**Who needs it**
- Builders of packaging, assembly and indexing machines, who need a compact AC servo motor driven by their existing separate amplifier.
- They start, stop and reverse all day, and want smooth slow running and no homing after a power cut.

**Performance**
- 750 W: 2.4 N m continuous at 3,000 rpm, 7.2 N m peak, 6,000 rpm top speed.
- Rotor inertia at most 1.8 kg cm².
- Absolute position to 18 bits a turn; turns are still counted with the power off.
- Shaft load: 392 N radial at mid-length, 147 N axial.
- Bearing life at least 15,000 h at 3,000 rpm under that load.

**What it must fit**
- 80 mm square servo flange, pilot 70 h7 by 3 mm, four M6 socket-head screws on a 90 mm circle, fitted from behind.
- Plain shaft, 19 h6, 40 mm out from the mounting face.
- At most 130 mm behind the mounting face, and 55 mm from shaft axis to the top of the connectors.
- Mass at most 3.3 kg.
- Amplifier: 200 V three-phase, 5.8 A continuous, 18 A peak; it also supplies 5 V and a back-up battery.
- Detachable cables. Power plug: earth and three phases in a row, 1.2 mm round contacts, 3.2 mm apart. Encoder plug: nine 0.8 mm round contacts in two staggered rows, 2 mm pitch. Both plugs are held by M2 screws.

**Environment**
- Runs at 0 to 40 °C; stored and shipped down to -15 °C.
- IP65, except where the shaft comes out.

**Business**
- 60,000 a year.
- A middle-priced product: cost counts, but not ahead of a long, quiet life.
- Processes and suppliers are open.

**Design reasoning**

**What the brief fixes**

2.4 N m at 3,000 rpm (314 rad/s) is 754 W. The radial load acts 20 mm ahead of the mounting face. The amplifier's voltage limits the winding from above, its current from below.

**Torque without inertia**

1. **A slim, long rotor.** It measures 45 mm over the magnets, with a 46.2 mm stack. Core 0.67, magnets 0.42, shaft 0.26 and balance rings 0.13 make about 1.5 kg cm². A 55 mm rotor of equal torque could be a third shorter, but would exceed 2 kg cm².

2. **Twelve teeth, ten poles.** One coil per tooth keeps the winding ends short; a distributed winding would cost length. Eight poles would also suit twelve teeth, but would cog in 24 steps a turn instead of 60. Two magnet rows are offset by 3°, half of one 6° cogging step.

3. **Thirty turns a tooth.** Four coils in series give 120 turns a phase. I estimate 46 mWb of linked flux, so 1.5 × 5 × 0.046 × √2 ≈ 0.49 N m/A, and 5.2 A covers the rated torque. The line voltage induced at 6,000 rpm is 177 V. With 25 turns the motor would need about 6.2 A, above the limit; with 34 it would induce just over 200 V.

4. **A core that opens.** Finished coils lie only 1.0 mm apart, so no nozzle feeding 0.95 mm wire can pass between them. Each M270-35A sheet therefore has eleven thin hinges and one open joint. The core is wound straight and rolled shut. Each tooth has its own two PET liners and two PPS bobbins, so no insulation spans a joint. Sheets are 0.35 mm thick because the field reaches 500 Hz.

5. **Magnets bonded and banded.** At 6,000 rpm a 4.9 g magnet pulls outward with 0.0049 × 0.021 × 628² ≈ 41 N. An aramid band backs up the glue and leaves a 0.4 mm running gap. Tabs on the rotor sheets run in a shaft keyway; peak torque presses them with about 17 MPa.

**A round core in a square with missing corners**

6. **Corner reliefs for the M6 screws.** The frame's wall stands 5.1 mm from each screw's centre, so a 10 mm head has only about 0.1 mm to spare as drawn. Beside the 76 mm core, the reliefs leave about 1.3 mm of frame.

7. **A very light shrink fit.** Those thin walls allow only 0.02 mm of interference. At -15 °C, aluminium shrinks about 0.027 mm more than steel over 76 mm, which more than doubles the stress. I estimate 130 MPa against a yield of 160. Some 26 K above room temperature the fit is gone, so a 2 mm key pin and the potting hold the core. The pin alone would see 7,200 / 37.4 / 3.14 ≈ 61 MPa in shear.

8. **Die-cast A380 for flange, frame and rear bracket.** An extruded frame would suit the constant section, but the raised connector pad would have to be left by milling the rest away. At 60,000 a year the dies pay. Four slides form the frame's sides, so its flats need no draft; bores and joint faces are machined.

**Bearings that keep the encoder still**

9. **6005 in front, 6202 behind.** Their centres are 77 mm apart and the load overhangs by 27 mm: 529 N in front, 137 N behind. The rear bearing also takes 147 N of inward thrust and the 90 N spring. With P ≈ 0.56 × 137 + 1.6 × 237 ≈ 456 N and a 7.65 kN catalogue rating, it lasts about 26,000 h; the front one lasts longer.

10. **The rear bearing is fixed.** A retainer clamps its outer ring and a circlip holds the inner. Fixing the front one would let the encoder disc drift about 0.06 mm over a 60 K rise. A wave washer takes up the front bearing's play.

11. **No lip seal.** The brief excludes the shaft opening. A 24.8 mm collar in a 25.6 mm hole and the sealed bearing close it without a lip's extra drag.

**Reading 262,144 positions**

12. **Optical disc.** One step is 4.9 arcseconds, while a simple magnetic sensor errs by tenths of a degree. An LED shines through a mask and a glass disc on to a receiver. The mask gap is 0.3 mm, set by a shim. A ring magnet and two battery-fed latches are to count turns when the power is off; the latches and the encoder's controller aren't in the model yet.

**Getting 16 A in and water out**

13. **One ring board joins everything.** It takes 24 coil pins and three live pins, all soldered from the open end; separate splices would be slow handwork. The live pins are bent 1.2 mm brass wire: 5.2 / 1.13 ≈ 4.6 A/mm². The earth pin ends in a loop under its own screw in the frame.

14. **Filled epoxy round the stator.** It carries heat to the frame and insulates coils, board and live pins. The warm copper loses 3 × 5.2² × 0.54 ≈ 44 W.

15. **Seals.** O-rings sit on the flange's and the rear bracket's spigots, and a foam gasket under the cap. Four screw lands stop the gasket at 1 mm. The power socket is bedded in sealant. Six short leads with half a turn of slack join the encoder socket to a keyed plug.

**Making**

- Stator and rotor sheets: progressive dies, strip coated with bonding varnish. Balance rings: stamped brass, reamed.
- Shaft: C45, turned, keyways milled, then ground between centres.
- Cap and sockets: moulded PBT-GF30. Bobbins and optics holder: moulded PPS-GF40.
- Bearing retainer: stamped and tapped steel. Encoder hub: turned aluminium, broached.
- Liners, gasket and labels: die-cut.
- Live and earth pins: bent from brass wire. Coil pins: cut from square brass wire. Signal pins: cold headed.
- Bought: bearings, magnets, seals, screws, disc, mask, LED and receiver.

**Assembly and service**

1. Bond the stator sheets, add bobbins, liners and pins, wind the opened core and roll it shut.
2. Fit it in the warm frame along the key pin. Fit earth pin and power socket, solder the ring board and pot.
3. Press rings and core packs on the shaft; bond and band the magnets, balance, and press on the front bearing.
4. Clamp the rear bearing in its bracket and add the stator. Guide the rotor in with a jig, then close the flange with four long M4 screws from behind.
5. Fit circlip, shim, optics, hub and nut. Centre and bond the disc, fit the board, plug in the leads and close the cap.

Four screws open the cap for encoder work. The potted stator can't be rewound.

**Check against the brief**

- Continuous torque and current: current met on calculation, 5.2 A of 5.8 at 2.4 N m. Holding that torque at 40 °C isn't shown; the temperature rise must be calculated and tested.
- Peak torque: to be tested. I estimate 7.2 N m at 16 A with saturated teeth, which leaves only the amplifier's last 2 A as margin.
- Top speed: 177 V induced leaves little voltage for torque at 6,000 rpm; how much remains must be worked out, then tested.
- Inertia: met on calculation, under 1.6 of 1.8 kg cm² with the bearings' inner rings and the encoder.
- Position: 18 bits met by disc and receiver. Turn counting: not shown; the latches and controller must be added to the encoder board, then tested on the battery. Accuracy to be tested: with one receiver, a disc 2 µm off centre errs by 28 arcseconds, about six steps.
- Shaft load: met on calculation; the radial load bends the 19 mm shaft with 392 × 15.9 / 673 ≈ 9 MPa where it meets its neck, or 13 MPa with peak torque. Even tripled by the step, that is far below the 250 MPa or so that C45 bears in reversed bending.
- Bearing life: met on calculation, about 26,000 h against 15,000; grease life to be tested.
- Flange, pilot and plugs: met at 80 mm, 70 h7 by 3 mm, and 1.2 and 0.8 mm contacts 3.2 and 2 mm apart. M6 heads: not shown; casting tolerance, paint or a knurled 10.2 mm head can use up the 0.1 mm. The reliefs' side walls must move back before release. Washers don't fit.
- Shaft: missed; it is 19 mm over its outer 35.9 mm and thicker for the last 4.1 mm before the mounting face. Before release the 19 h6 must run back to that face, and the flange's hole must shrink to keep the gap as narrow as now.
- Length: met, 114 mm of 130. Connector height: met, 48 mm of 55.
- Mass: met on calculation; wound core 0.8, rotor 0.8, castings 0.5 and the rest 0.4 make about 2.5 kg of 3.3. The declared 2.9 kg is to be weighed.
- Smooth slow running and noise: to be tested.
- Cold storage: to be tested; the frame's reliefs are the weak spot. Each extra 0.01 mm of interference adds about 28 MPa, so the pairing of frame and core needs a set limit.
- IP65 except at the shaft: to be tested.
- Cost: not costed.

The winding has no temperature sensor, so it relies on the amplifier's overload protection. That stays open: the buyer must confirm that it suits this winding, or a sensor must be added.

design.py (build123d, millimetres) builds the pieces and their assembly, and ends with product, the parts list, where each made piece names the folder of its shop programs. Its other words: bodies: what moves as one, the first standing still; joins: how the copies of a body hold; joints: a tree, each at 0 in the pose drawn; flexible: thin and springy; cables: drawn only; order: each copy with the way it comes from, and how far; show: about six seconds of the product at work; stands: false if it is held, hung or bolted down; mounted: what a wall, door or bench holds; in_place: wound, tied or threaded where it sits; yearly: how many are made in a year; spec: the ratings, loads, sizes and flows of such a product; drives: what moves each axis; tools: tool points with their payload. Part 1 of 2:

FILE: design.py
"""Flange-mounted AC servo motor, 750 W, 80 mm frame: twelve teeth, ten poles, 18-bit optical encoder.

Pieces are drawn as seen from the rear: Z runs rearward along the shaft and Y is up.
Sizes that end in _AT are measured rearward from the mounting face.
"""

import math
from functools import cache

from build123d import *


# Mounting face: 80 mm servo frame, pilot 70 h7, four holes for M6 on PCD 90
FLANGE = 80
FLANGE_T = 8
FLANGE_CORNER = 6
PILOT_D = 70
PILOT_H = 3
BOLT_CIRCLE = 90
PILOT_UNDERCUT = (0.9, 0.2)  # wide, deep; a sharp-edged bore seats flat
BOLT_HOLE = 6.6
BOLT_SINK = 7.2
FLANGE_EDGE = 0.4
COLLAR_HOLE = 25.6
FLANGE_SINK = 4.5

# Body
TOP_FLAT = 51
SIDE_FLAT = 53
RELIEF_ROOT = (27, 26.8)
RELIEF_R = 4
BODY_SWING = 100  # the circle round the body and its pad
EDGE_R = 0.8
SEAM = 0.25  # the chamfer on the frame's front edge
FRAME_AT = 11
BRACKET_AT = 81.5
BRACKET_T = 10
LENGTH = 114
FRAME_L = BRACKET_AT - FRAME_AT
ENCODER_AT = BRACKET_AT + BRACKET_T
FRAME_SCREW = (21.7, 35.2)
FRAME_SCREW_L = 85
NOTCH_R = 4
NOTCH_DEEP = 4.2
STOCK = 0.5  # on the machined faces of the die castings
CAST_R = 0.5
LEAD_IN = 0.4
PITCH = {1.6: 0.35, 2.5: 0.45, 3: 0.5, 4: 0.7, 6: 1}  # ISO metric coarse threads
CLEARANCE = {1.6: 1.8, 2.5: 2.7, 3: 3.4, 4: 4.5}

# Spigots, seals and dowels
FRONT_BORE = 75
FRAME_BORE = 76
SPIGOT_PLAY = 0.04
SPIGOT_L = 4
SPIGOT_INSIDE = 71
O_RING_CORD = 1
O_GROOVE_FROM = 1.6
O_GROOVE_W = 1.3
O_GROOVE_DEEP = 0.8
DOWEL = (-16, -37.3)
DOWEL_D = 2
DOWEL_L = 6
DOWEL_HOLE = 4
DOWEL_PLAY = 0.03
KEY_PIN_L = 3
KEY_PIN_AT = 63
POCKET_R = 34.4
RIB = 3
FLANGE_RIBS = 8
FLANGE_HUB_D = 53
FLANGE_HUB_AT = 11.5
FLANGE_FLOOR_AT = 2
BRACKET_HUB_D = 42
BRACKET_WEB = 4
BRACKET_THREAD = 6.5
LOBE_POCKET = 4.4
COUNTERSINK = 5.6  # ISO 10642 M2.5

# Bearings: 6005 in front, sprung; 6202 at the rear, clamped
FRONT_BEARING = (25, 32, 47, 12)  # bore, inner ring, outside, width
REAR_BEARING = (15, 21.4, 35, 11)
FRONT_BEARING_AT = 1
REAR_BEARING_AT = 78.5
BEARING_PRESS = 0.01  # k5
BEARING_PLAY = 0.02  # H7
WAVE_WASHER = (39.2, 46.6, 0.6)  # inside, outside, sheet
WAVE_HIGH = 2.2  # as fitted; 3.9 free, 90 N
RETAINER_T = 2.5
RETAINER_THREAD = 2.5
RETAINER_INSIDE = 31
RETAINER_D = 42
RETAINER_EAR = 8
RETAINER_NIP = 0.15  # the bearing may be 0.12 under its width
BOSS_CIRCLE = 44
BOSS_D = 7
RETAINER_ANGLE = 90
BRACKET_HOLE = 30
CIRCLIP_GROOVE = (14.3, 1.1)  # DIN 471 15 x 1
CIRCLIP_AT = REAR_BEARING_AT + REAR_BEARING[3]
SHOULDER_AT = FRONT_BEARING_AT + FRONT_BEARING[3]
REAR_HUB_AT = REAR_BEARING_AT + RETAINER_NIP

# Stator: a jointed core, which is opened straight for winding
TEETH = 12
FIRST_TOOTH = 94  # puts a slot under the power pins
SHEET = 0.35
SHEETS = 132
STACK = SHEET * SHEETS
STACK_AT = 19.8
STACK_END_AT = STACK_AT + STACK
SHRINK_FIT = 0.02  # frame and core are paired by size, as the thin reliefs bear no more; key pin and resin hold the core when it is hot
STATOR_D = FRAME_BORE + SHRINK_FIT
STATOR_BORE = 46
TOOTH_W = 6
TOOTH_NECK = 24.1  # from the axis to the back of a tooth's shoe
TOOTH_ROOT = 34.55
ROOT_SLOPE = 10
SLOT_MOUTH = 2.4
SLOT_CORNER = 0.5
JOINT_CUT = 0.02  # sheared, without scrap
HINGE = (0.36, 1.4)  # thick, long
HINGE_RELIEF = 0.7
RELIEF_OUT = STATOR_D / 2 - HINGE[0] - HINGE_RELIEF / 2
RELIEF_FLOOR = RELIEF_OUT - HINGE_RELIEF / 2
BACK_GROOVE = (2.2, 36.9)  # wide, floor from the axis; for the winder's jaws, the key pin and the resin
STACKING_CIRCLE = 70
STACKING_HOLE = 1.6
LINER_T = 0.25
LINER_LIP = 3.3
LINER_LEG = 5.9
LINER_LAP = 2  # past each end of the core, over the bobbins
LINER_L = STACK + 2 * LINER_LAP
COPPER = 0.9
WIRE = 0.95  # over its enamel
WIRE_PITCH = 0.98
WIRE_BEND = 1.5
ROWS = 10  # places for wire along a tooth
LAYERS = 4
TOP_LAYER_FROM = 4
BOBBIN_D = 74.4
BOBBIN_FOOT = LINER_LAP + 0.2  # ledges above it keep the liners from sliding
BOBBIN_WALL_H = 4
BOBBIN_H = 7.3
BOBBIN_GAP = 0.3  # from the middle of the slot
SADDLE_H = 2.8
CHEEK = (23.15, 6)  # from the axis, high
BOBBIN_PEG_L = 1.4  # in the stacking hole
NIB = 1  # down beside the tooth's shoe
BOARD_SEAT = (1, 2.4)
TERMINAL_SQUARE = 0.8
TERMINAL_L = 8.5
TERMINAL_DEEP = 2.5
TERMINAL_OUT = 35.7
TERMINAL_HOLE = 1.05  # the pin's corners bite into it
PIN_CHAMFER = 0.2
LEAD_PAST = 0.4  # a coil's end beyond the middle of its pin
BOARD_T = 1.6
LINK_BOARD = (47, 74.6)
LINK_BOARD_AT = STACK_END_AT + BOBBIN_H
LINK_HOLE = 1.45
PIN_TIPS_AT = STACK_END_AT + BOBBIN_WALL_H - TERMINAL_DEEP + TERMINAL_L
RESIN_PLAY = 0.3  # to the flange and the front bearing
RESIN_COVER = (0.4, 2.1)  # over the board: under the bearing retainer, and over the pins
RESIN_STEP = 55
RESIN_CHAMFER = 0.5  # at the rear of its bore, where the retainer's screws end

# Rotor
POLES = 10
ROTOR_BORE = 24
ROTOR_PRESS = 0.04
ROTOR_CORE_D = 39
ROTOR_TAB = (2.9, 1.1)  # wide, high
CORE_KEYWAY = (3, 1.3)  # wide, deep
ROTOR_RIB = (0.6, 0.8)  # high, wide
ROTOR_HOLE_CIRCLE = 31
ROTOR_HOLE = 2.5
MAGNET_T = 3
MAGNET_EDGE = 1.2
MAGNET_ARC = 33  # leaves 0.2 between the ribs
MAGNET_L = 22.7  # leaves 0.4 in each row for the scatter of the packs
GLUE_LINE = 0.05
SKEW = 3
BAND_T = 0.1
BALANCE_D = 42
BALANCE_T = 3
BALANCE_HOLE_CIRCLE = 33
BALANCE_HOLE = 3

# Shaft: output end 19 h6 x 40, centre holes DIN 332-A
SHAFT_D = 19
SHAFT_OUT = 40
NECK_D = 20
NECK_AT = -3.7
COLLAR_D = 24.8
COLLAR_AT = -2.7
SHOULDER_D = 29
REAR_SHOULDER_D = 21
UNDERCUT = (1.5, 0.2)  # wide, deep
STUB_D = 8
STUB_PLAY = 0.02
STUB_AT = 92
HUB_KEY = (2, 6, 1.2, 1)  # DIN 6885 A: square, long, deep in the shaft, deep in the hub
HUB_KEY_AT = 97.5
THREAD_AT = 101
THREAD_RELIEF = (4.6, 2)
SHAFT_END_AT = 110
FRONT_CENTRE = (2, 4.25, 4.5)  # pilot, mouth, depth
REAR_CENTRE = (1.25, 2.65, 3)

# Encoder; heights are above the bracket's rear face
HOLDER_D = 39.6
HOLDER_WALL = 1.8
HOLDER_H = 13.5
HOLDER_HOLE = 26
HOLDER_PILOT_H = 1.2
POST_D = 5.8
POST_ANGLE = 30
PEG_D = 2
PEG_HOLE = 2.5
BOARD_PEG = (1.2, 1.4)  # across, high
BOARD_PEG_ANGLES = (60, 210)
BOARD_PEG_HOLE = 1.25
TRACK_R = 14.5
TOWER = (8.7, 8.4)
LED_H = 3.6
LED_CAN = (4.7, 4.6)  # TO-46: across, high
LED_FLANGE = (5.4, 0.4)
LED_LENS = (2.2, 6)  # radius, top
MASK_H = 10
MASK = (6, 0.5)
MASK_POCKET = (6.1, 0.3)
MASK_GAP = 0.3  # more than the rear bearing's end play
SHIM_T = 0.5  # DIN 988, chosen from 0.2 to 0.8 to set the mask's gap
HUB_AT = STUB_AT + SHIM_T
DISC = (12, 34, 1)  # bore, outside, thick
DISC_AT = ENCODER_AT + MASK_H + MASK[1] + MASK_GAP
HUB_D = 14
HUB_FLANGE = (19.5, 2)
HUB_LAND_D = 15  # disc and turn magnet rest on the flange's two lands
GLUE_BED = 0.2  # deep, round each land
DISC_PLAY = 0.3  # room to centre its tracks
TURN_MAGNET = (HUB_D, 19, 3)  # inside, outside, thick
TURN_MAGNET_PLAY = 0.2  # room for the warm hub to grow in the brittle ring
HUB_L = DISC_AT + DISC[2] + 0.4 - HUB_AT
HUB_WASHER = (6.4, 10, 0.7)  # DIN 9250 S 6: inside, outside, thick; 0.9 high when free
ENCODER_BOARD = (14, 52)
ENCODER_BOARD_AT = ENCODER_AT + HOLDER_H
RECEIVER = (6, 5, 1)
HEADER = (6, -14)
HEADER_TURN = 90
LOOP_H = 4.2  # of the leads above the board
LED_PAD_R = 23.5
LED_PITCH = 2.5
LED_PAD_HOLE = 0.8

# Encoder cap
GASKET_T = 1.5  # closed-cell silicone foam, squeezed by a third
GASKET_GAP = 1
CAP_AT = ENCODER_AT + GASKET_GAP
CAP_L = LENGTH - CAP_AT
CAP_WALL = 2
CAP_LIP = 2
CAP_ACROSS = 78
CAP_ARM = 32
CAP_SHOULDER = 61
CAP_FLAT = 50
CAP_SCALLOP = 4.2
CAP_COVE = 3
CAP_DRAFT = 1
CAP_SPIGOT = (64, 68, 2.6)  # inside, outside, high
CAP_SCREW = (-20.8, 35.4)
CAP_LAND_D = 6.4
CAP_PEG = (24, -32.4)  # lets the cap seat one way only
CAP_PEG_SIZE = (1.8, 3)  # across, long
NUT_GUARD = (14, 16.4, 4.8)  # inside, outside, high

# Power socket: earth, U, V, W
POWER_X = -11.8
POWER_AT = 72
PAD = (27.4, 18.8, 3)
POWER_PLATE = (24.2, 15.6, 2.5)
POWER_FIXING = (9.6, 5.3)
POWER_EAR_H = 0.5
POWER_COUNTERBORE = (3.6, 1.3)  # 0.4 over the head of ISO 7045 M1.6; the heads lie flush, so that the plug seats
SOCKET_THREAD = 3.3
SHROUD = (14.4, 7.2, 5)
SHROUD_WALL = 1
MOAT = (0.8, 0.6)  # wide, deep, round the shroud for the plug's seal
POWER_PITCH = 3.2
POWER_PIN = (1.2, 7, 1.5)  # across, above the seat, bend radius
POWER_PIN_PLAY = 0.05
PIN_DROP = 7.5  # of U and W, below the seat
LONG_PIN_DROP = 11  # of V
SLEEVE = (9.4, 3, 3.3)  # round the live pins, through the frame's wall
CREEPAGE_RIB = (0.8, 0.6)  # wide, high
WINDOW = (12.6, 9.2)
WINDOW_X = 1.3  # about the live pins
EARTH_REACH = 4  # from the earth pin to its screw
EARTH_LOOP = (2.15, 280)  # radius, degrees
EARTH_RECESS = (6.4, 3.4)  # wide, deep
EARTH_THREAD = 7.2
LOCK_WASHER = (3.2, 6, 0.4)  # DIN 6798 A
INSERT_D = 3

# Encoder socket: nine pins in two rows
SIGNAL_X = 12.3
SIGNAL_AT = 103.2
SIGNAL_PLATE = (25, 21.4, 2.3)
SIGNAL_LAND = (21.4, 17.4, 0.4)
SIGNAL_FIXING = (7, 4.7)
SIGNAL_POST = 4.8
SIGNAL_H = 7.4
SIGNAL_DIP = 0.6  # of the walls between the posts
SIGNAL_MOUTH = (11, 7)
SIGNAL_PITCH = 2
SIGNAL_PIN = (0.8, 6.8, 1.2, 0.4, 2)  # across, long, collar across, collar thick, tail
PIN_COLLAR_H = 1
WELL = (20.6, 16.4, 8.3)

# Labels on the right side, left blank
LABEL_T = 0.1
RATING_LABEL = (22, 20)
RATING_LABEL_AT = 55
WARNING_SIDE = 14
WARNING_AT = 32
WARNING_DROP = 2.5

BOTTOM = (Align.CENTER, Align.CENTER, Align.MIN)
TOP = (Align.CENTER, Align.CENTER, Align.MAX)


def turned(point, angle):
    """The point turned about the shaft; a corner radius after x and y is kept."""
    c, s = math.cos(math.radians(angle)), math.sin(math.radians(angle))
    return (point[0] * c - point[1] * s, point[0] * s + point[1] * c, *point[2:])


def around(point, count, first=0):
    return [turned(point, first + 360 * k / count) for k in range(count)]


def slope(angle):
    return math.tan(math.radians(angle))


BOLTS = around((BOLT_CIRCLE / 2, 0), 4, 45)
FRAME_SCREWS = around(FRAME_SCREW, 4)
CAP_SCREWS = around(CAP_SCREW, 4)
RETAINER_SCREWS = around((BOSS_CIRCLE / 2, 0), 3, RETAINER_ANGLE)
POSTS = around((BOSS_CIRCLE / 2, 0), 3, POST_ANGLE)
PEG = (BOSS_CIRCLE / 2, 0)
BOARD_PEGS = [turned(((HOLDER_D - HOLDER_WALL) / 2, 0), angle) for angle in BOARD_PEG_ANGLES]
TOOTH_ANGLES = [FIRST_TOOTH + 360 * k / TEETH for k in range(TEETH)]
HALF_SLOT = 180 / TEETH
JOINT_ANGLES = [angle + HALF_SLOT for angle in TOOTH_ANGLES]
SEAM_ANGLE = JOINT_ANGLES[TEETH // 2]
STACKING_HOLES = around((STACKING_CIRCLE / 2, 0), TEETH, FIRST_TOOTH)
KEY_PIN_X = turned((BACK_GROOVE[1] + 0.5, 0), FIRST_TOOTH + 180)[0]
ROTOR_HOLES = around((ROTOR_HOLE_CIRCLE / 2, 0), POLES // 2, -SKEW / 2)
BALANCE_HOLES = around((BALANCE_HOLE_CIRCLE / 2, 0), POLES)
ROW_OUT = [TOOTH_NECK + LINER_T + (k + 0.5) * WIRE_PITCH for k in range(ROWS)]
LAYER_SIDE = [TOOTH_W / 2 + LINER_T + (k + 0.5) * WIRE_PITCH for k in range(LAYERS)]
LAYER_END = [SADDLE_H + (k + 0.5) * WIRE_PITCH for k in range(LAYERS)]
COIL_END_H = BOBBIN_WALL_H + WIRE_PITCH / 2
WIRE_TO_PIN = (WIRE + TERMINAL_SQUARE) / 2
COIL_PINS = [(TERMINAL_OUT, side * (LAYER_SIDE[0] - WIRE_TO_PIN)) for side in (-1, 1)]  # start, finish
LAST_TURN = Vector(ROW_OUT[-2], LAYER_SIDE[-1])
TO_FINISH = Vector(COIL_PINS[1]) - LAST_TURN
LEAD_ANGLES = (0, math.degrees(math.atan2(TO_FINISH.Y, TO_FINISH.X) - math.asin(WIRE_TO_PIN / TO_FINISH.length)))  # each end lies along a face of its pin
TERMINALS = [turned(pin, angle) for angle in TOOTH_ANGLES for pin in COIL_PINS]
LED_PADS = [(-LED_PAD_R, side * LED_PITCH / 2) for side in (1, -1)]
POWER_SEAT_Y = FLANGE / 2 + PAD[2] - POWER_PLATE[2]
EARTH_PIN, *PHASE_PINS = [((k - 1.5) * POWER_PITCH, 0) for k in range(4)]
PHASE_DROPS = (PIN_DROP, LONG_PIN_DROP, PIN_DROP)
PHASE_PADS = [(POWER_X + x, POWER_SEAT_Y - drop) for (x, _), drop in zip(PHASE_PINS, PHASE_DROPS)]
EARTH_SCREW = (EARTH_PIN[0] - EARTH_REACH, 0)
POWER_SCREWS = [(side * POWER_FIXING[0], side * POWER_FIXING[1]) for side in (1, -1)]
POWER_INSERTS = [(side * POWER_FIXING[0], -side * POWER_FIXING[1]) for side in (1, -1)]
SIGNAL_PINS = [((k - 4) * SIGNAL_PITCH / 2, (k % 2 - 0.5) * SIGNAL_PITCH) for k in range(9)]
SIGNAL_INSERTS = [(x * SIGNAL_FIXING[0], y * SIGNAL_FIXING[1]) for x in (1, -1) for y in (1, -1)]
POWER_SEAT = Location((POWER_X, POWER_SEAT_Y, POWER_AT - FRAME_AT), (-90, 0, 0))  # on the frame
KEY_PIN_SEAT = Location((KEY_PIN_X, -FLANGE / 2, KEY_PIN_AT - FRAME_AT), (90, 0, 0))  # on the frame
SIGNAL_SEAT = Location((SIGNAL_X, CAP_ACROSS / 2 - (SIGNAL_AT - CAP_AT) * slope(CAP_DRAFT), SIGNAL_AT - CAP_AT), (CAP_DRAFT - 90, 0, 0))  # on the cap


# Sketches and cutters that several pieces share


def outline(points, plane=Plane.XY):
    """A face through corners (x, y) or (x, y, radius)."""
    with BuildSketch(plane) as face:
        Polygon(*[p[:2] for p in points], align=None)
        for radius in sorted({p[2] for p in points if len(p) > 2}):
            corners = [p[:2] for p in points if p[2:] == (radius,)]
            fillet([v for v in face.vertices() if any(math.dist((v.X, v.Y), c) < 1e-5 for c in corners)], radius)
    return face.sketch


def half_section(points):
    """Corners (r, z) of a shape that is revolved about Z."""
    return outline(points, Plane.XZ)


def body_section(z=0, inset=0):
    """The square with a relief at each corner for a mounting bolt and its key."""
    half = FLANGE / 2 - inset
    corner = [(half, SIDE_FLAT / 2, EDGE_R), (*RELIEF_ROOT, RELIEF_R), (TOP_FLAT / 2, half, EDGE_R)]
    upper = corner + [(-x, y, radius) for x, y, radius in corner[::-1]]
    return outline(upper + [turned(p, 180) for p in upper], Plane.XY.offset(z))


def notches(screw, radius, z=0):
    """Four cut-outs round a screw's place, open to the flat and to the relief beside it."""
    size = 4 * radius
    middle = (screw[0] + math.copysign(size / 2 - radius, screw[0]), screw[1] + size / 2 - radius)
    with BuildSketch(Plane.XY.offset(z)) as cuts:
        with Locations(*around(middle, 4)):
            RectangleRounded(size, size, radius)
    return cuts.sketch


def spigot_profile(bore, face, way):
    """From the shoulder at z = face to the tip of a spigot, with its O-ring groove and lead-in."""
    r, root = (bore - SPIGOT_PLAY) / 2, bore / 2 - O_GROOVE_DEEP
    groove_to = O_GROOVE_FROM + O_GROOVE_W
    steps = [(r, 0), (r, O_GROOVE_FROM), (root, O_GROOVE_FROM), (root, groove_to), (r, groove_to), (r, SPIGOT_L - LEAD_IN), (r - LEAD_IN, SPIGOT_L)]
    return [(radius, face + way * along) for radius, along in steps]


def drill_point(d):
    return d / 2 / slope(59)


@cache
def blind_hole(d, depth):
    """A chamfered hole that ends in the drill's point, from z = 0 downward."""
    with BuildPart() as hole:
        revolve(half_section([(0, 0), (d / 2 + 0.3, 0), (d / 2, -0.3), (d / 2, -depth), (0, -depth - drill_point(d))]))
    return hole.part


@cache
def tapped_hole(d, thread):
    """A thread over a core hole that is three pitches deeper, from z = 0 downward."""
    core, depth = d - PITCH[d], thread + 3 * PITCH[d]
    with BuildPart() as hole:
        revolve(half_section([(0, 0), (d / 2, 0), (d / 2, -thread), (core / 2, -thread), (core / 2, -depth), (0, -depth - drill_point(core))]))
    return hole.part


def drafted(sketch, amount, angle):
    """The sketch extruded, with its walls leaning in."""
    solids = []
    for face in sketch.faces():
        with BuildPart() as prism:
            extrude(face, amount=amount)
            foot = Plane(face.center(), z_dir=face.normal_at() * amount)
            draft(prism.faces() - prism.faces().filter_by(foot), foot, angle)
        solids.append(prism.solid())
    return solids


def cored_pockets(sketch, depth):
    """Pockets with draft and a rounded floor, as a die's cores leave them."""
    with BuildPart() as pockets:
        add(drafted(sketch, depth, 3))
        fillet(pockets.edges().group_by(Axis.Z)[-1 if depth > 0 else 0], 0.8)
    return pockets.part


def lobe_pockets(z, depth):
    """Pockets that core out the four lobes which no frame screw passes."""
    with BuildSketch(Plane.XY.offset(z)) as mouths:
        with Locations(*CAP_SCREWS):
            Circle(LOBE_POCKET / 2)
    return cored_pockets(mouths.sketch, depth)


def ring_sketch(inside, outside):
    with BuildSketch() as flat:
        Circle(outside / 2)
        Circle(inside / 2, mode=Mode.SUBTRACT)
    return flat.sketch


def make_ring(inside, outside, thick):
    with BuildPart() as ring:
        extrude(ring_sketch(inside, outside), amount=thick)
    return ring.part


def wire_way(corners):
    """The middle line of a wire through square corners, given as (point, bend radius)."""
    with BuildLine() as way:
        here = corners[0][0]
        for (before, _), (corner, radius), (after, _) in zip(corners, corners[1:], corners[2:]):
            coming, going = (corner - before).normalized(), (after - corner).normalized()
            Line(here, corner - coming * radius)
            here = corner + going * radius
            TangentArc(corner - coming * radius, here, tangent=coming)
        Line(here, corners[-1][0])
    return way.wire()


def wire_section(way, d):
    with BuildSketch(Plane(way @ 0, z_dir=way % 0)) as section:
        Circle(d / 2)
    return section.sketch


# Housing


@cache
def flange_casting():
    step, tip, hub = FRAME_AT + STOCK, FRAME_AT + SPIGOT_L + STOCK, FLANGE_HUB_AT + STOCK
    nose, floor = -PILOT_H - STOCK, FRONT_BEARING_AT - WAVE_HIGH + STOCK
    pilot, spigot, inside, seat, hole = PILOT_D / 2 + STOCK, FRONT_BORE / 2 + STOCK, SPIGOT_INSIDE / 2 - STOCK, FRONT_BEARING[2] / 2 - STOCK, COLLAR_HOLE / 2 - STOCK
    with BuildSketch(Plane.XY.offset(hub)) as between_ribs:
        Circle(POCKET_R)
        Circle(FLANGE_HUB_D / 2, mode=Mode.SUBTRACT)
        with PolarLocations(POCKET_R, FLANGE_RIBS):
            Rectangle(POCKET_R, RIB, mode=Mode.SUBTRACT)
        fillet(between_ribs.vertices(), 2)
    with BuildPart() as casting:
        with BuildSketch(Plane.XY.offset(FLANGE_T), mode=Mode.PRIVATE) as plate:
            RectangleRounded(FLANGE, FLANGE, FLANGE_CORNER)
        add(drafted(plate.sketch, -FLANGE_T - STOCK, 1.5))
        chamfer(casting.edges().group_by(Axis.Z)[0], FLANGE_EDGE + STOCK)
        add(drafted(body_section(FLANGE_T), step - FLANGE_T, 1.5))
        revolve(half_section([(0, nose), (pilot - 0.1, nose), (pilot + 0.1, -STOCK, CAST_R), (pilot + 1, -STOCK),
                              (spigot + 0.8, step), (spigot + 0.1, step, CAST_R), (spigot - 0.1, tip), (0, tip)]))
        revolve(half_section([(0, nose), (hole - 0.1, nose), (hole + 0.1, floor), (seat - 0.3, floor, 0.8), (seat + 0.25, hub), (inside, hub, CAST_R), (inside + 0.2, tip), (0, tip)]), mode=Mode.SUBTRACT)
        add(cored_pockets(between_ribs.sketch, FLANGE_FLOOR_AT - hub), mode=Mode.SUBTRACT)
        add(lobe_pockets(step, FLANGE_FLOOR_AT + 1 - step), mode=Mode.SUBTRACT)
        with Locations(*[(x, y, -STOCK) for x, y in FRAME_SCREWS]):
            Cone(3.2 / 2, 2.5 / 2, FLANGE_T, align=BOTTOM, mode=Mode.SUBTRACT)
        with Locations(*[(x, y, -STOCK) for x, y in BOLTS]):
            Cone(BOLT_HOLE / 2 - 0.3, BOLT_HOLE / 2 - 0.7, FLANGE_T + STOCK, align=BOTTOM, mode=Mode.SUBTRACT)
    return casting.part


def flange_front_profile():
    r, (wide, deep) = PILOT_D / 2, PILOT_UNDERCUT
    return [(r - LEAD_IN, -PILOT_H), (r, LEAD_IN - PILOT_H), (r, -wide), (r - deep, -wide / 3), (r - deep, 0)]


def flange_bore_profile():
    seat, floor = (FRONT_BEARING[2] + BEARING_PLAY) / 2, FRONT_BEARING_AT - WAVE_HIGH
    return [(SPIGOT_INSIDE / 2, FRAME_AT + SPIGOT_L), (SPIGOT_INSIDE / 2, FLANGE_HUB_AT), (seat + LEAD_IN, FLANGE_HUB_AT), (seat, FLANGE_HUB_AT - LEAD_IN),
            (seat, floor), (COLLAR_HOLE / 2, floor), (COLLAR_HOLE / 2, -PILOT_H)]


def make_flange():
    with BuildPart() as flange:
        add(flange_casting())
        turning = [*flange_front_profile(), (FLANGE, 0), (FLANGE, FRAME_AT), *spigot_profile(FRONT_BORE, FRAME_AT, 1), *flange_bore_profile()]
        revolve(half_section(turning), mode=Mode.INTERSECT)
        with Locations(*[Location((x, y, 0), (180, 0, 0)) for x, y in BOLTS]):
            CounterSinkHole(BOLT_HOLE / 2, BOLT_SINK / 2, counter_sink_angle=90)
        with Locations(*[Location((x, y, 0), (180, 0, 0)) for x, y in FRAME_SCREWS]):
            CounterSinkHole(4 / 2, FLANGE_SINK / 2, counter_sink_angle=90)  # M4
        with Locations((*DOWEL, FRAME_AT)):
            add(blind_hole(DOWEL_D + DOWEL_PLAY, DOWEL_HOLE), mode=Mode.SUBTRACT)
    return flange.part


def frame_core_profile():
    """The bore as cast: two tapered cores that meet at the stator's shoulder."""
    meet = STACK_AT - FRAME_AT + STOCK
    return [(0, -STOCK), (FRONT_BORE / 2 - 0.3, -STOCK), (FRONT_BORE / 2 - 0.6, meet), (FRAME_BORE / 2 - 0.25, FRAME_L + STOCK), (0, FRAME_L + STOCK)]


@cache
def power_window():
    """The window for the live pins, and beside it the recess for the earth screw; about the socket's seat."""
    with BuildSketch() as window:
        with Locations((WINDOW_X, 0)):
            RectangleRounded(*WINDOW, 1.5)
    with BuildSketch() as recess:
        SlotCenterPoint(EARTH_PIN, EARTH_SCREW, EARTH_RECESS[0] + 0.2)
    with BuildPart() as room:
        add(drafted(window.sketch, -10, 1.5))
        add(drafted(recess.sketch, -EARTH_RECESS[1], 1.5))
    return room.part


@cache
def frame_casting():
    seat, root = Plane(POWER_SEAT), 2
    with BuildPart() as casting:
        extrude(body_section(-STOCK), amount=FRAME_L + 2 * STOCK)
        chamfer(casting.edges().group_by(Axis.Z)[0], SEAM + STOCK)
        with BuildSketch(seat.offset(-root), mode=Mode.PRIVATE) as pad:
            Rectangle(*PAD[:2])
        add(drafted(pad.sketch, POWER_PLATE[2] + root, 1))
        with BuildSketch(seat.offset(POWER_PLATE[2]), mode=Mode.PRIVATE) as pocket:
            RectangleRounded(POWER_PLATE[0] + 0.3, POWER_PLATE[1] + 0.3, 2.6)
        add(drafted(pocket.sketch, -POWER_PLATE[2], 2), mode=Mode.SUBTRACT)
        with Locations(POWER_SEAT):
            add(power_window(), mode=Mode.SUBTRACT)
        revolve(half_section(frame_core_profile()), mode=Mode.SUBTRACT)
    return casting.part


def frame_bore_profile():
    front, rear, shoulder = FRONT_BORE / 2, FRAME_BORE / 2, STACK_AT - FRAME_AT
    return [(rear + LEAD_IN, FRAME_L), (rear, FRAME_L - 2 * LEAD_IN), (rear, shoulder), (front, shoulder), (front, 2 * LEAD_IN), (front + LEAD_IN, 0)]


def make_frame():
    with BuildPart() as frame:
        add(frame_casting())
        revolve(half_section([*frame_bore_profile(), (FLANGE, 0), (FLANGE, FRAME_L)]), mode=Mode.INTERSECT)
        with Locations(*FRAME_SCREWS):
            Hole(CLEARANCE[4] / 2)
        with Locations(Location((*DOWEL, 0), (180, 0, 0)), Location((*DOWEL, FRAME_L)), KEY_PIN_SEAT):
            add(blind_hole(DOWEL_D, DOWEL_HOLE), mode=Mode.SUBTRACT)
        with Locations(*[POWER_SEAT * Pos(*p) for p in POWER_SCREWS]):
            add(tapped_hole(1.6, SOCKET_THREAD), mode=Mode.SUBTRACT)
        with Locations(POWER_SEAT * Pos(*EARTH_SCREW, -EARTH_RECESS[1])):
            add(tapped_hole(3, EARTH_THREAD), mode=Mode.SUBTRACT)
    return frame.part


@cache
def bracket_casting():
    tip, hub, back, floor = -SPIGOT_L - STOCK, REAR_HUB_AT - BRACKET_AT - STOCK, BRACKET_T + STOCK, CIRCLIP_AT - BRACKET_AT - STOCK
    spigot, inside, seat, hole = FRAME_BORE / 2 + STOCK, SPIGOT_INSIDE / 2 - STOCK, REAR_BEARING[2] / 2 - STOCK, BRACKET_HOLE / 2 - STOCK
    ring_in, ring_out, ring_top = CAP_SPIGOT[0] / 2 - STOCK, CAP_SPIGOT[1] / 2 + STOCK, back + CAP_SPIGOT[2]
    with BuildSketch(Plane.XY.offset(hub)) as between_ribs:
        Circle(POCKET_R)
        Circle(BRACKET_HUB_D / 2, mode=Mode.SUBTRACT)
        with PolarLocations(BOSS_CIRCLE / 2, 6, POST_ANGLE):
            Circle(BOSS_D / 2, mode=Mode.SUBTRACT)
            Rectangle(POCKET_R, RIB, mode=Mode.SUBTRACT)
        fillet(between_ribs.vertices(), 1.5)
    with BuildPart() as casting:
        add(drafted(body_section(-STOCK), back + STOCK, 1))
        add(drafted(notches(FRAME_SCREW, NOTCH_R + 0.15, back), -NOTCH_DEEP - STOCK, 2), mode=Mode.SUBTRACT)
        revolve(half_section([(0, 0), (spigot + 0.7, 0), (spigot + 0.7, -STOCK), (spigot + 0.1, -STOCK, CAST_R), (spigot - 0.1, tip), (inside + 0.1, tip), (inside, hub, CAST_R), (0, hub)]))
        revolve(half_section([(ring_in, BRACKET_T), (ring_out + 1, back), (ring_out + 0.1, back, CAST_R), (ring_out - 0.1, ring_top), (ring_in + 0.1, ring_top),
                              (ring_in - 0.1, back, CAST_R), (ring_in - 1, back)]))
        revolve(half_section([(0, hub), (seat + 0.25, hub), (seat - 0.25, floor, 0.8), (hole + 0.1, floor), (hole - 0.1, back), (0, back)]), mode=Mode.SUBTRACT)
        add(cored_pockets(between_ribs.sketch, BRACKET_T - BRACKET_WEB - hub), mode=Mode.SUBTRACT)
        add(lobe_pockets(-STOCK - CAST_R, BRACKET_T - BRACKET_THREAD + STOCK + CAST_R), mode=Mode.SUBTRACT)
    return casting.part


def bracket_bore_profile():
    seat, hub, floor = (REAR_BEARING[2] + BEARING_PLAY) / 2, REAR_HUB_AT - BRACKET_AT, CIRCLIP_AT - BRACKET_AT
    return [(SPIGOT_INSIDE / 2, -SPIGOT_L), (SPIGOT_INSIDE / 2, hub), (seat + LEAD_IN, hub), (seat, hub + LEAD_IN), (seat, floor), (BRACKET_HOLE / 2, floor)]


def bracket_recess_profile():
    inside, hole = CAP_SPIGOT[0] / 2, BRACKET_HOLE / 2
    return [(inside, BRACKET_T + CAP_SPIGOT[2]), (inside, BRACKET_T), (hole + LEAD_IN, BRACKET_T), (hole, BRACKET_T - LEAD_IN)]


def cap_spigot_profile():
    r, top = CAP_SPIGOT[1] / 2, BRACKET_T + CAP_SPIGOT[2]
    return [(r - LEAD_IN, top), (r, top - LEAD_IN), (r, BRACKET_T)]


def make_rear_bracket():
    with BuildPart() as bracket:
        add(bracket_casting())
        turning = [(FLANGE, 0), *spigot_profile(FRAME_BORE, 0, -1), *bracket_bore_profile(), *bracket_recess_profile()[::-1], *cap_spigot_profile(), (FLANGE, BRACKET_T)]
        revolve(half_section(turning), mode=Mode.INTERSECT)
        with Locations((0, 0, BRACKET_T)):
            with Locations(*FRAME_SCREWS):
                Hole(CLEARANCE[4] / 2)
            with Locations(*RETAINER_SCREWS):
                CounterSinkHole(CLEARANCE[RETAINER_THREAD] / 2, COUNTERSINK / 2, counter_sink_angle=90)
            with Locations(*CAP_SCREWS):
                Hole(3 / 2, BRACKET_T)  # M3
            with Locations(*POSTS):
                add(tapped_hole(2.5, BRACKET_THREAD), mode=Mode.SUBTRACT)
            with Locations(PEG, CAP_PEG):
                add(blind_hole(PEG_D + 0.05, PEG_HOLE), mode=Mode.SUBTRACT)
        with Locations(Location((*DOWEL, 0), (180, 0, 0))):
            add(blind_hole(DOWEL_D + DOWEL_PLAY, DOWEL_HOLE), mode=Mode.SUBTRACT)
    return bracket.part


def cap_section(inset, under_socket):
    """Four arms on a square whose corners the bolts' reliefs scallop; under the socket the top arm runs out to the relief."""
    across, arm, shoulder, flat = (size / 2 - inset for size in (CAP_ACROSS, CAP_ARM, CAP_SHOULDER, CAP_FLAT))
    edge, cove = 1, CAP_COVE + inset
    corner = [(across, arm, edge), (shoulder, arm, cove), (shoulder, flat, edge), (flat, flat, CAP_SCALLOP), (flat, shoulder, edge), (arm, shoulder, cove), (arm, across, edge)]
    first = [*corner[:4], (flat, across, edge)] if under_socket else corner
    return outline(first + [turned(p, 90 * k) for k in (1, 2, 3) for p in corner])


@cache
def cap_room():
    with BuildPart() as room:
        add(drafted(cap_section(CAP_WALL, False), CAP_L - CAP_WALL, CAP_DRAFT))
        fillet(room.edges().group_by(Axis.Z)[-1], 0.5)
        seat = CAP_SPIGOT[1] / 2 + 0.1
        revolve(half_section([(0, 0), (seat + LEAD_IN, 0), (seat + 0.03, LEAD_IN), (seat, CAP_LIP), (0, CAP_LIP)]))
    return room.part


def cap_well(above):
    """The room for the socket's pins and leads, drawn on to a height above its seat."""
    with BuildPart() as well:
        with BuildSketch(Plane(SIGNAL_SEAT.position + Vector(0, above, 0), x_dir=(1, 0, 0), z_dir=(0, -1, 0)), mode=Mode.PRIVATE) as mouth:
            grown = above * slope(CAP_DRAFT)
            RectangleRounded(WELL[0] + 2 * grown, WELL[1] + 2 * grown, 1.5 + grown)
        add(drafted(mouth.sketch, WELL[2] + above, CAP_DRAFT))
    return well.part


def make_encoder_cap():
    with BuildPart() as cap:
        add(drafted(cap_section(0, True), CAP_L, CAP_DRAFT))
        fillet(cap.edges().group_by(Axis.Z)[-1], 0.5)
        add(drafted(body_section(inset=0.3), CAP_LIP, CAP_DRAFT))
        with Locations(SIGNAL_SEAT * Pos(1, 0)):
            Box(SIGNAL_PLATE[0] + 2.4, 2 * CAP_L, CAP_LIP, align=BOTTOM, mode=Mode.SUBTRACT)  # the socket's seat runs through the lip
        with Locations(*CAP_SCREWS):
            Cylinder(CAP_LAND_D / 2, GASKET_GAP, align=TOP)  # limits the gasket's squeeze
            Hole(CLEARANCE[3] / 2)
        with Locations(CAP_PEG):
            Cone(CAP_PEG_SIZE[0] / 2 - 0.15, CAP_PEG_SIZE[0] / 2, CAP_PEG_SIZE[1], align=TOP)
        add(cap_room(), mode=Mode.SUBTRACT)
        add(cap_well(1), mode=Mode.SUBTRACT)
        inner, outer, roof, high = NUT_GUARD[0] / 2, NUT_GUARD[1] / 2, CAP_L - CAP_WALL, NUT_GUARD[2]
        revolve(half_section([(inner, roof), (outer, roof), (outer - 0.1, roof - high), (inner + 0.1, roof - high)]))  # keeps the leads off the turning nut
    return cap.part


def gasket_outline():
    half, root = FLANGE / 2 - 0.4, TOP_FLAT / 2 + 0.5
    side, shoulder = 17.2, 31.2
    corner = [(half, side, 0.5), (shoulder, side, NOTCH_R), (shoulder, root, 0.5), (root, root, RELIEF_R), (root, shoulder, 0.5), (side, shoulder, NOTCH_R), (side, half, 0.5)]
    return [turned(p, 90 * k) for k in range(4) for p in corner]


def make_cap_gasket():
    with BuildPart() as gasket:
        extrude(outline(gasket_outline()), amount=GASKET_T)
        Hole(CAP_SPIGOT[1] / 2)
    return gasket.part


def retainer_sketch():
    with BuildSketch() as flat:
        Circle(RETAINER_D / 2)
        with PolarLocations(BOSS_CIRCLE / 4, 3, RETAINER_ANGLE):
            SlotCenterToCenter(BOSS_CIRCLE / 2, RETAINER_EAR)
        offset(amount=2)
        offset(amount=-2)
        Circle(RETAINER_INSIDE / 2, mode=Mode.SUBTRACT)
    return flat.sketch


def make_bearing_retainer():
    with BuildPart() as retainer:
        extrude(retainer_sketch(), amount=RETAINER_T)
        with Locations(*RETAINER_SCREWS):
            Hole(RETAINER_THREAD / 2)
    return retainer.part


RATING_OUTLINE = [(x * RATING_LABEL[0] / 2, y * RATING_LABEL[1] / 2, 0.5) for x, y in ((1, 1), (-1, 1), (-1, -1), (1, -1))]
WARNING_OUTLINE = around((0, WARNING_SIDE / math.sqrt(3), 0.5), 3)


def make_rating_label():
    with BuildPart() as label:
        extrude(outline(RATING_OUTLINE), amount=LABEL_T)
    return label.part


def make_warning_label():
    with BuildPart() as label:
        extrude(outline(WARNING_OUTLINE), amount=LABEL_T)
    return label.part


# Stator


def beside_slot(x, gap):
    """The point at x along the tooth on X that lies a gap short of the middle of the slot."""
    return (x, x * slope(HALF_SLOT) - gap / math.cos(math.radians(HALF_SLOT)))


def root_corner(inset=0):
    return (TOOTH_ROOT - inset * (slope(ROOT_SLOPE) + 1 / math.cos(math.radians(ROOT_SLOPE))), TOOTH_W / 2 + inset)


def root_end(inset, gap):
    """Where the tooth's sloping root comes within a gap of the middle of the slot."""
    x, y = root_corner(inset)
    return beside_slot((x + (y - beside_slot(0, gap)[1]) * slope(ROOT_SLOPE)) / (1 + slope(HALF_SLOT) * slope(ROOT_SLOPE)), gap)


def flank(inset=0):
    """The two rounded corners of a tooth's side."""
    return [(TOOTH_NECK + inset, TOOTH_W / 2 + inset, SLOT_CORNER - inset), (*root_corner(inset), SLOT_CORNER - inset)]


def mirrored(half):
    return [*[(p[0], -p[1], *p[2:]) for p in half[::-1]], *half]


def slot_outline():
    """The slot that lies on X, from its mouth round both teeth."""
    half = [turned(p, -HALF_SLOT) for p in (beside_slot(STATOR_BORE / 2 - 2, SLOT_MOUTH / 2), beside_slot(TOOTH_NECK, SLOT_MOUTH / 2), *flank())]
    return [*half, (math.hypot(*root_end(0, 0)), 0), *[(p[0], -p[1], *p[2:]) for p in half[::-1]]]


def back_groove():
    wide, floor = BACK_GROOVE
    return mirrored([(floor, wide / 2, 0.2), (FRAME_BORE / 2 + 0.5, wide / 2)])


def make_stator_lamination():
    """Twelve teeth on eleven thin hinges at the rim; the twelfth joint is open to the outside."""
    slot, groove, outward = outline(slot_outline()), outline(back_groove()), (Align.MIN, Align.CENTER)
    with BuildPart() as sheet:
        with BuildSketch():
            Circle(STATOR_D / 2)
            Circle(STATOR_BORE / 2, mode=Mode.SUBTRACT)
            with PolarLocations(0, TEETH, JOINT_ANGLES[0]):
                add(slot, mode=Mode.SUBTRACT)
                Rectangle(RELIEF_OUT, JOINT_CUT, align=outward, mode=Mode.SUBTRACT)
            with PolarLocations(RELIEF_OUT, TEETH, JOINT_ANGLES[0]):
                SlotOverall(HINGE[1], HINGE_RELIEF, rotation=90, mode=Mode.SUBTRACT)
            with PolarLocations(RELIEF_FLOOR + HINGE[1], 1, SEAM_ANGLE):
                SlotOverall(2 * HINGE[1], HINGE[1], mode=Mode.SUBTRACT)
            with PolarLocations(0, TEETH, FIRST_TOOTH):
                add(groove, mode=Mode.SUBTRACT)
            with Locations(*STACKING_HOLES):
                Circle(STACKING_HOLE / 2, mode=Mode.SUBTRACT)
        extrude(amount=SHEET)
    return sheet.part


def liner_wall(inset):
    """From the lip behind the shoe, along the tooth's side, and out along its root."""
    end = Vector(root_corner()) + Vector(turned((-inset, LINER_LEG), ROOT_SLOPE))
    return [(TOOTH_NECK + inset, TOOTH_W / 2 + LINER_LIP), *flank(inset), (end.X, end.Y)]


def make_slot_liner():  # one on each side of a tooth, so that none spans a joint
    with BuildPart() as liner:
        extrude(outline(liner_wall(0) + liner_wall(LINER_T)[::-1]), amount=LINER_L / 2, both=True)
    return liner.part


BOARD_SEAT_OUT = root_corner(LINER_T)[0] + 0.1 + BOARD_SEAT[0] / 2


def make_bobbin():
    """The end of one tooth: a foot with the tooth's outline, which the liners lap, and on it saddle, cheek and wall."""
    inner, rim = beside_slot(CHEEK[0], BOBBIN_GAP), beside_slot(FLANGE / 2, BOBBIN_GAP)
    foot = mirrored([inner, beside_slot(TOOTH_NECK, BOBBIN_GAP), *flank(), root_end(0, BOBBIN_GAP), rim])
    cheek = mirrored([inner, beside_slot(TOOTH_NECK + LINER_T, BOBBIN_GAP)])
    wall = mirrored([root_corner(LINER_T), root_end(LINER_T, BOBBIN_GAP), rim])
    nib = [beside_slot(x, gap) for x, gap in ((CHEEK[0], SLOT_MOUTH / 2 - 0.05), (TOOTH_NECK, SLOT_MOUTH / 2 - 0.05), (TOOTH_NECK, BOBBIN_GAP), (CHEEK[0], BOBBIN_GAP))]
    saddle = [(-TOOTH_W / 2, 0), (TOOTH_W / 2, 0), (TOOTH_W / 2, SADDLE_H, 0.6), (-TOOTH_W / 2, SADDLE_H, 0.6)]
    ledge = Plane.XY.offset(BOBBIN_FOOT)
    with BuildPart() as bobbin:
        extrude(outline(wall, ledge), amount=BOBBIN_WALL_H - BOBBIN_FOOT, dir=(0, 0, 1))
        chamfer(bobbin.edges().group_by(Axis.Z)[-1].sort_by(Axis.X)[:3], 0.75)  # the coil's start bends over it
        extrude(outline(foot), amount=BOBBIN_FOOT, dir=(0, 0, 1))
        Cylinder(BOBBIN_D / 2, BOBBIN_H, align=BOTTOM, mode=Mode.INTERSECT)
        extrude(outline(back_groove()), amount=BOBBIN_H, both=True, mode=Mode.SUBTRACT)
        extrude(outline(saddle, Plane.YZ.offset(TOOTH_NECK)), amount=TOOTH_ROOT - TOOTH_NECK, dir=(1, 0, 0))
        add(drafted(outline(cheek, ledge), CHEEK[1] - BOBBIN_FOOT, 1))
        with BuildSketch(ledge, mode=Mode.PRIVATE) as seat:
            with Locations((BOARD_SEAT_OUT, 0)):
                Rectangle(*BOARD_SEAT)
        add(drafted(seat.sketch, BOBBIN_H - BOBBIN_FOOT, 0.75))
        for side in (1, -1):
            extrude(outline([(x, side * y) for x, y in nib]), amount=NIB, dir=(0, 0, -1))
        with Locations((STACKING_CIRCLE / 2, 0)):
            Cone(STACKING_HOLE / 2 - 0.2, STACKING_HOLE / 2 - 0.05, BOBBIN_PEG_L, align=TOP)
        with Locations(*[(x, y, BOBBIN_WALL_H) for x, y in COIL_PINS]):
            Cylinder(TERMINAL_HOLE / 2, TERMINAL_DEEP, align=TOP, mode=Mode.SUBTRACT)
    return bobbin.part


def coil_corners():
    """The wire's way round the tooth on X as (corner, bend radius): 30 turns, in and out along the tooth in four layers."""
    turns = [(row, 0) for row in range(ROWS - 1, -1, -1)] + [(row, 1) for row in range(1, ROWS - 1)]
    turns += [(row, 2) for row in range(ROWS - 3, 0, -1)] + [(row, 3) for row in range(TOP_LAYER_FROM, ROWS - 1)]
    bend = [WIRE_BEND + k * WIRE_PITCH for k in range(LAYERS)]
    lead = Vector(0, 0, STACK + COIL_END_H)
    start, finish = (Vector(pin) + Vector(turned((LEAD_PAST, -WIRE_TO_PIN), angle)) + lead for pin, angle in zip(COIL_PINS, LEAD_ANGLES))
    way = [(start, 0), (Vector(ROW_OUT[-1], -LAYER_SIDE[0]) + lead, WIRE_BEND)]
    for (row, layer), following in zip(turns, [*turns[1:], None]):
        back = following[1] if following and following[1] < LAYERS - 1 else layer  # the wire climbs a layer at the front end
        way += [((ROW_OUT[row], -LAYER_SIDE[layer], -LAYER_END[layer]), bend[layer]), ((ROW_OUT[row], LAYER_SIDE[back], -LAYER_END[layer]), bend[layer])]
        if following:
            high = STACK + LAYER_END[following[1]]
            way += [((ROW_OUT[row], LAYER_SIDE[back], high), bend[back]), ((ROW_OUT[following[0]], -LAYER_SIDE[following[1]], high), bend[following[1]])]
    way += [(LAST_TURN + lead, WIRE_BEND), (finish, 0)]
    return [(Vector(corner), radius) for corner, radius in way]


def make_coil():
    way = wire_way(coil_corners())
    with BuildPart() as coil:
        sweep(wire_section(way, WIRE), path=way)
    return coil.part


def make_terminal_pin():
    with BuildPart() as pin:
        Box(TERMINAL_SQUARE, TERMINAL_SQUARE, TERMINAL_L, align=BOTTOM)
        chamfer(pin.edges().filter_by(Plane.XY), PIN_CHAMFER / 2)
    return pin.part


def make_connection_board():
    with BuildPart() as board:
        add(make_ring(*LINK_BOARD, BOARD_T))
        with Locations(*TERMINALS, *PHASE_PADS):
            Hole(LINK_HOLE / 2)
    return board.part


BOBBIN_PLACES = (Rot(180, 0, 0), Pos(0, 0, STACK))  # on the tooth on X: front, rear
LINER_PLACES = (Pos(0, 0, STACK / 2), Pos(0, 0, STACK / 2) * Rot(180, 0, 0))
TERMINAL_PLACES = [Location((*pin, PIN_TIPS_AT - TERMINAL_L - STACK_AT), (0, 0, angle)) for pin, angle in zip(COIL_PINS, LEAD_ANGLES)]


def wound_tooth():
    """The room that the coil, cheeks, board seats and pins of the tooth on X take."""
    corners = coil_corners()
    with BuildPart() as room:
        with BuildSketch(Plane.YZ.offset(CHEEK[0])):
            with Locations((0, STACK / 2)):
                RectangleRounded(2 * LAYER_SIDE[-1] + WIRE_PITCH, STACK + 2 * LAYER_END[-1] + WIRE + 0.15, WIRE_BEND + WIRE_PITCH)
        extrude(amount=root_corner(LINER_T)[0] + 0.2 - CHEEK[0])
        with Locations((BOARD_SEAT_OUT, 0, STACK / 2)):
            Box(*BOARD_SEAT, STACK + 2 * BOBBIN_H)
        for (end, _), (bend, _), angle in zip((corners[0], corners[-1]), (corners[1], corners[-2]), LEAD_ANGLES):
            with Locations(Location((end + bend) / 2, (0, 0, angle))):
                Box((end - bend).length, WIRE + 0.15, WIRE + 0.15)
        with Locations(*TERMINAL_PLACES):
            Box(TERMINAL_SQUARE, TERMINAL_SQUARE, TERMINAL_L, align=BOTTOM)
    return room.part


def make_potting():  # the resin between the single turns and round the earth screw's head is left out
    """Poured under vacuum round a mandrel: it buries the coils, the board and every live pin, and keys into the window and the core's grooves."""
    bore, spigot, frame = STATOR_BORE / 2, SPIGOT_INSIDE / 2 - 0.1, Pos(0, 0, FRAME_AT - STACK_AT)
    bearing, front, tip = (z + RESIN_PLAY - STACK_AT for z in (SHOULDER_AT, FLANGE_HUB_AT, FRAME_AT + SPIGOT_L))
    low, high = (STACK + BOBBIN_H + BOARD_T + cover for cover in RESIN_COVER)
    round_bearing = FRONT_BEARING[2] / 2 + 0.7
    slot, groove, tooth = outline(slot_outline()), outline(back_groove()), wound_tooth()
    with BuildPart() as resin:
        revolve(half_section([(bore, STACK), (FRAME_BORE / 2, STACK), (FRAME_BORE / 2, high), (RESIN_STEP / 2, high), (RESIN_STEP / 2, low),
                              (bore + RESIN_CHAMFER, low), (bore, low - RESIN_CHAMFER)]))
        with Locations(frame * POWER_SEAT):
            add(power_window())
            add(pin_sleeve(), mode=Mode.SUBTRACT)
            with Locations(EARTH_PIN):
                add(make_earth_pin(), mode=Mode.SUBTRACT)
            with Locations(EARTH_SCREW):
                Cylinder(LOCK_WASHER[1] / 2, EARTH_RECESS[1], align=TOP, mode=Mode.SUBTRACT)
            for pin, drop in zip(PHASE_PINS, PHASE_DROPS):
                with Locations(pin):
                    add(phase_pin(drop), mode=Mode.SUBTRACT)
        with Locations((0, 0, STACK + BOBBIN_H)):
            add(make_ring(*LINK_BOARD, BOARD_T), mode=Mode.SUBTRACT)
        revolve(half_section([(bore, 0), (bore, bearing), (round_bearing, bearing), (round_bearing, front), (spigot, front), (spigot, tip), (FRONT_BORE / 2, tip), (FRONT_BORE / 2, 0)]))
        with BuildSketch():
            with PolarLocations(0, TEETH, JOINT_ANGLES[0]):
                add(slot)
            with PolarLocations(0, TEETH, FIRST_TOOTH):
                add(groove)
            add(ring_sketch(STATOR_BORE, FRAME_BORE), mode=Mode.INTERSECT)
        extrude(amount=STACK)
        with BuildSketch(Plane.XY.offset(-BOBBIN_WALL_H)):  # the bobbins' walls and the liners' legs
            Circle(BOBBIN_D / 2)
            Polygon(*[turned(p, angle) for angle in TOOTH_ANGLES for p in (*mirrored([root_corner(LINER_T)]), root_end(LINER_T, 0))], align=None, mode=Mode.SUBTRACT)
        extrude(amount=STACK + 2 * BOBBIN_WALL_H, mode=Mode.SUBTRACT)
        with Locations(frame * KEY_PIN_SEAT):
            Cylinder(DOWEL_D / 2, KEY_PIN_L, align=TOP, mode=Mode.SUBTRACT)
        with PolarLocations(0, TEETH, FIRST_TOOTH):
            add(tooth, mode=Mode.SUBTRACT)
    return resin.part

# Rotor

JOURNALS = {  # ground: diameter, from, to
    "output": (SHAFT_D, -SHAFT_OUT, NECK_AT - LEAD_IN),
    "front": (FRONT_BEARING[0] + BEARING_PRESS, FRONT_BEARING_AT - 1, SHOULDER_AT - UNDERCUT[0]),
    "core": (ROTOR_BORE + ROTOR_PRESS, STACK_AT - BALANCE_T, STACK_END_AT + BALANCE_T + 4),
    "rear": (REAR_BEARING[0] + BEARING_PRESS, REAR_BEARING_AT + UNDERCUT[0], STUB_AT),
    "stub": (STUB_D - STUB_PLAY, STUB_AT + UNDERCUT[0], THREAD_AT),
}


def shaft_front_profile(stock=0):
    """From the output end to the shoulder behind the front bearing; stock is what grinding takes off."""
    out, seat = SHAFT_D / 2 + stock, JOURNALS["front"][0] / 2 + stock
    neck, collar, shoulder = NECK_D / 2, COLLAR_D / 2, SHOULDER_D / 2
    return [(SHAFT_D / 2 - LEAD_IN, -SHAFT_OUT), (out, LEAD_IN + stock - SHAFT_OUT), (out, NECK_AT - LEAD_IN), (neck, NECK_AT), (neck, COLLAR_AT),
            (collar - 0.2, COLLAR_AT), (collar, COLLAR_AT + 0.2), (collar, FRONT_BEARING_AT - 1), (seat, FRONT_BEARING_AT - 0.5), (seat, SHOULDER_AT),
            (shoulder - 0.2, SHOULDER_AT), (shoulder, SHOULDER_AT + 0.2)]


def shaft_rear_profile(stock=0):
    """From the threaded end to the shoulder that the core is pressed against."""
    stub, seat, core = (JOURNALS[name][0] / 2 for name in ("stub", "rear", "core"))
    _, core_from, core_to = JOURNALS["core"]
    return [(3 - 0.7, SHAFT_END_AT), (3, SHAFT_END_AT - 0.7), (3, THREAD_AT),
            (stub - LEAD_IN, THREAD_AT), (stub + stock, THREAD_AT - LEAD_IN - stock), (stub + stock, STUB_AT),
            (seat - 0.3, STUB_AT), (seat + stock, STUB_AT - 0.3 - stock), (seat + stock, REAR_BEARING_AT),
            (REAR_SHOULDER_D / 2, REAR_BEARING_AT), (core + stock, core_to), (core + stock, core_from), (SHOULDER_D / 2, core_from)]


SHAFT_GROOVES = [  # diameter, from, width
    (FRONT_BEARING[0] - 2 * UNDERCUT[1], SHOULDER_AT - UNDERCUT[0], UNDERCUT[0]),
    (REAR_BEARING[0] - 2 * UNDERCUT[1], REAR_BEARING_AT, UNDERCUT[0]),
    (STUB_D - 2 * UNDERCUT[1], STUB_AT, UNDERCUT[0]),
    (CIRCLIP_GROOVE[0], CIRCLIP_AT, CIRCLIP_GROOVE[1]),
    (THREAD_RELIEF[0], THREAD_AT, THREAD_RELIEF[1]),
]


def centre_hole(size, face, way):
    pilot, mouth, depth = size
    steps = [(0, 0), (mouth / 2, 0), (pilot / 2, (mouth - pilot) / 2 / slope(30)), (pilot / 2, depth - drill_point(pilot)), (0, depth)]
    return half_section([(r, face + way * along) for r, along in steps])


KEYWAYS = [  # on +X: wide, floor from the axis, the middles of its two ends
    (CORE_KEYWAY[0], ROTOR_BORE / 2 - CORE_KEYWAY[1], STACK_AT, REAR_BEARING_AT),
    (HUB_KEY[0], STUB_D / 2 - HUB_KEY[2], *(HUB_KEY_AT + side * (HUB_KEY[1] - HUB_KEY[0]) / 2 for side in (-1, 1))),
]


def make_shaft():
    with BuildPart() as shaft:
        revolve(half_section([(0, -SHAFT_OUT), *shaft_front_profile(), *shaft_rear_profile()[::-1], (0, SHAFT_END_AT)]))
        for d, z, width in SHAFT_GROOVES:
            revolve(half_section([(d / 2, z), (d / 2 + 1, z), (d / 2 + 1, z + width), (d / 2, z + width)]), mode=Mode.SUBTRACT)
        revolve(centre_hole(FRONT_CENTRE, -SHAFT_OUT, 1), mode=Mode.SUBTRACT)
        revolve(centre_hole(REAR_CENTRE, SHAFT_END_AT, -1), mode=Mode.SUBTRACT)
        for wide, floor, start, end in KEYWAYS:
            with BuildSketch(Plane.YZ.offset(floor)):
                SlotCenterPoint((0, (start + end) / 2), (0, end), wide)
            extrude(amount=wide, mode=Mode.SUBTRACT)
    return shaft.part


def rotor_sketch():
    """The key tab lies half the skew off a pole, so the rear pack is the front one turned over."""
    with BuildSketch() as flat:
        Circle(ROTOR_CORE_D / 2)
        with PolarLocations(ROTOR_CORE_D / 2, POLES, 180 / POLES - SKEW / 2):
            RectangleRounded(2 * ROTOR_RIB[0], ROTOR_RIB[1], 0.25)  # ribs that space the magnets
        Circle(ROTOR_BORE / 2, mode=Mode.SUBTRACT)
        with Locations((ROTOR_BORE / 2, 0)):
            RectangleRounded(2 * ROTOR_TAB[1], ROTOR_TAB[0], 0.25)
    return flat.sketch


def make_rotor_lamination():
    with BuildPart() as sheet:
        extrude(rotor_sketch(), amount=SHEET)
        with Locations(*ROTOR_HOLES):
            Hole(ROTOR_HOLE / 2)
    return sheet.part


def make_balance_ring():  # balancing putty goes into its holes
    with BuildPart() as ring:
        add(make_ring(ROTOR_BORE, BALANCE_D, BALANCE_T))
        with Locations(*BALANCE_HOLES):
            Hole(BALANCE_HOLE / 2)
    return ring.part


def make_magnet():  # crowned for a sinusoidal field
    seat = ROTOR_CORE_D / 2
    low, high = ([turned((r, 0), side * MAGNET_ARC / 2) for side in (-1, 1)] for r in (seat, seat + MAGNET_EDGE))
    with BuildPart() as magnet:
        with BuildSketch():
            with BuildLine():
                ThreePointArc(low[0], (seat, 0), low[1])
                Line(low[1], high[1])
                ThreePointArc(high[1], (seat + MAGNET_T, 0), high[0])
                Line(high[0], low[0])
            make_face()
        extrude(amount=MAGNET_L)
    return magnet.part


def make_rotor_band():
    over_magnets = ROTOR_CORE_D + 2 * MAGNET_T
    return make_ring(over_magnets, over_magnets + 2 * BAND_T, STACK)


# Encoder


def hub_profile():
    """The outside, from the end that bears on the shaft's shoulder to the end under the nut."""
    seat, stem, pilot = DISC_AT - HUB_AT, (HUB_D - TURN_MAGNET_PLAY) / 2, (DISC[0] - DISC_PLAY) / 2
    under, land, rim = seat - HUB_FLANGE[1], HUB_LAND_D / 2, HUB_FLANGE[0] / 2
    return [(stem - 0.3, 0), (stem, 0.3), (stem, under), (land, under), (land, under + GLUE_BED), (rim, under + GLUE_BED),
            (rim, seat - GLUE_BED), (land, seat - GLUE_BED), (land, seat), (pilot, seat), (pilot, HUB_L - 0.3), (pilot - 0.3, HUB_L)]


def make_encoder_hub():
    bore = STUB_D / 2
    with BuildPart() as hub:
        revolve(half_section([*hub_profile(), (bore, HUB_L), (bore, 0.3), (bore + 0.3, 0)]))
        Box(bore + HUB_KEY[3], HUB_KEY[0], HUB_L, align=(Align.MIN, Align.CENTER, Align.MIN), mode=Mode.SUBTRACT)
    return hub.part


def make_code_disc():
    return make_ring(*DISC)


def make_turn_magnet():  # two poles across its diameter; latches on the board count its turns
    return make_ring(*TURN_MAGNET)
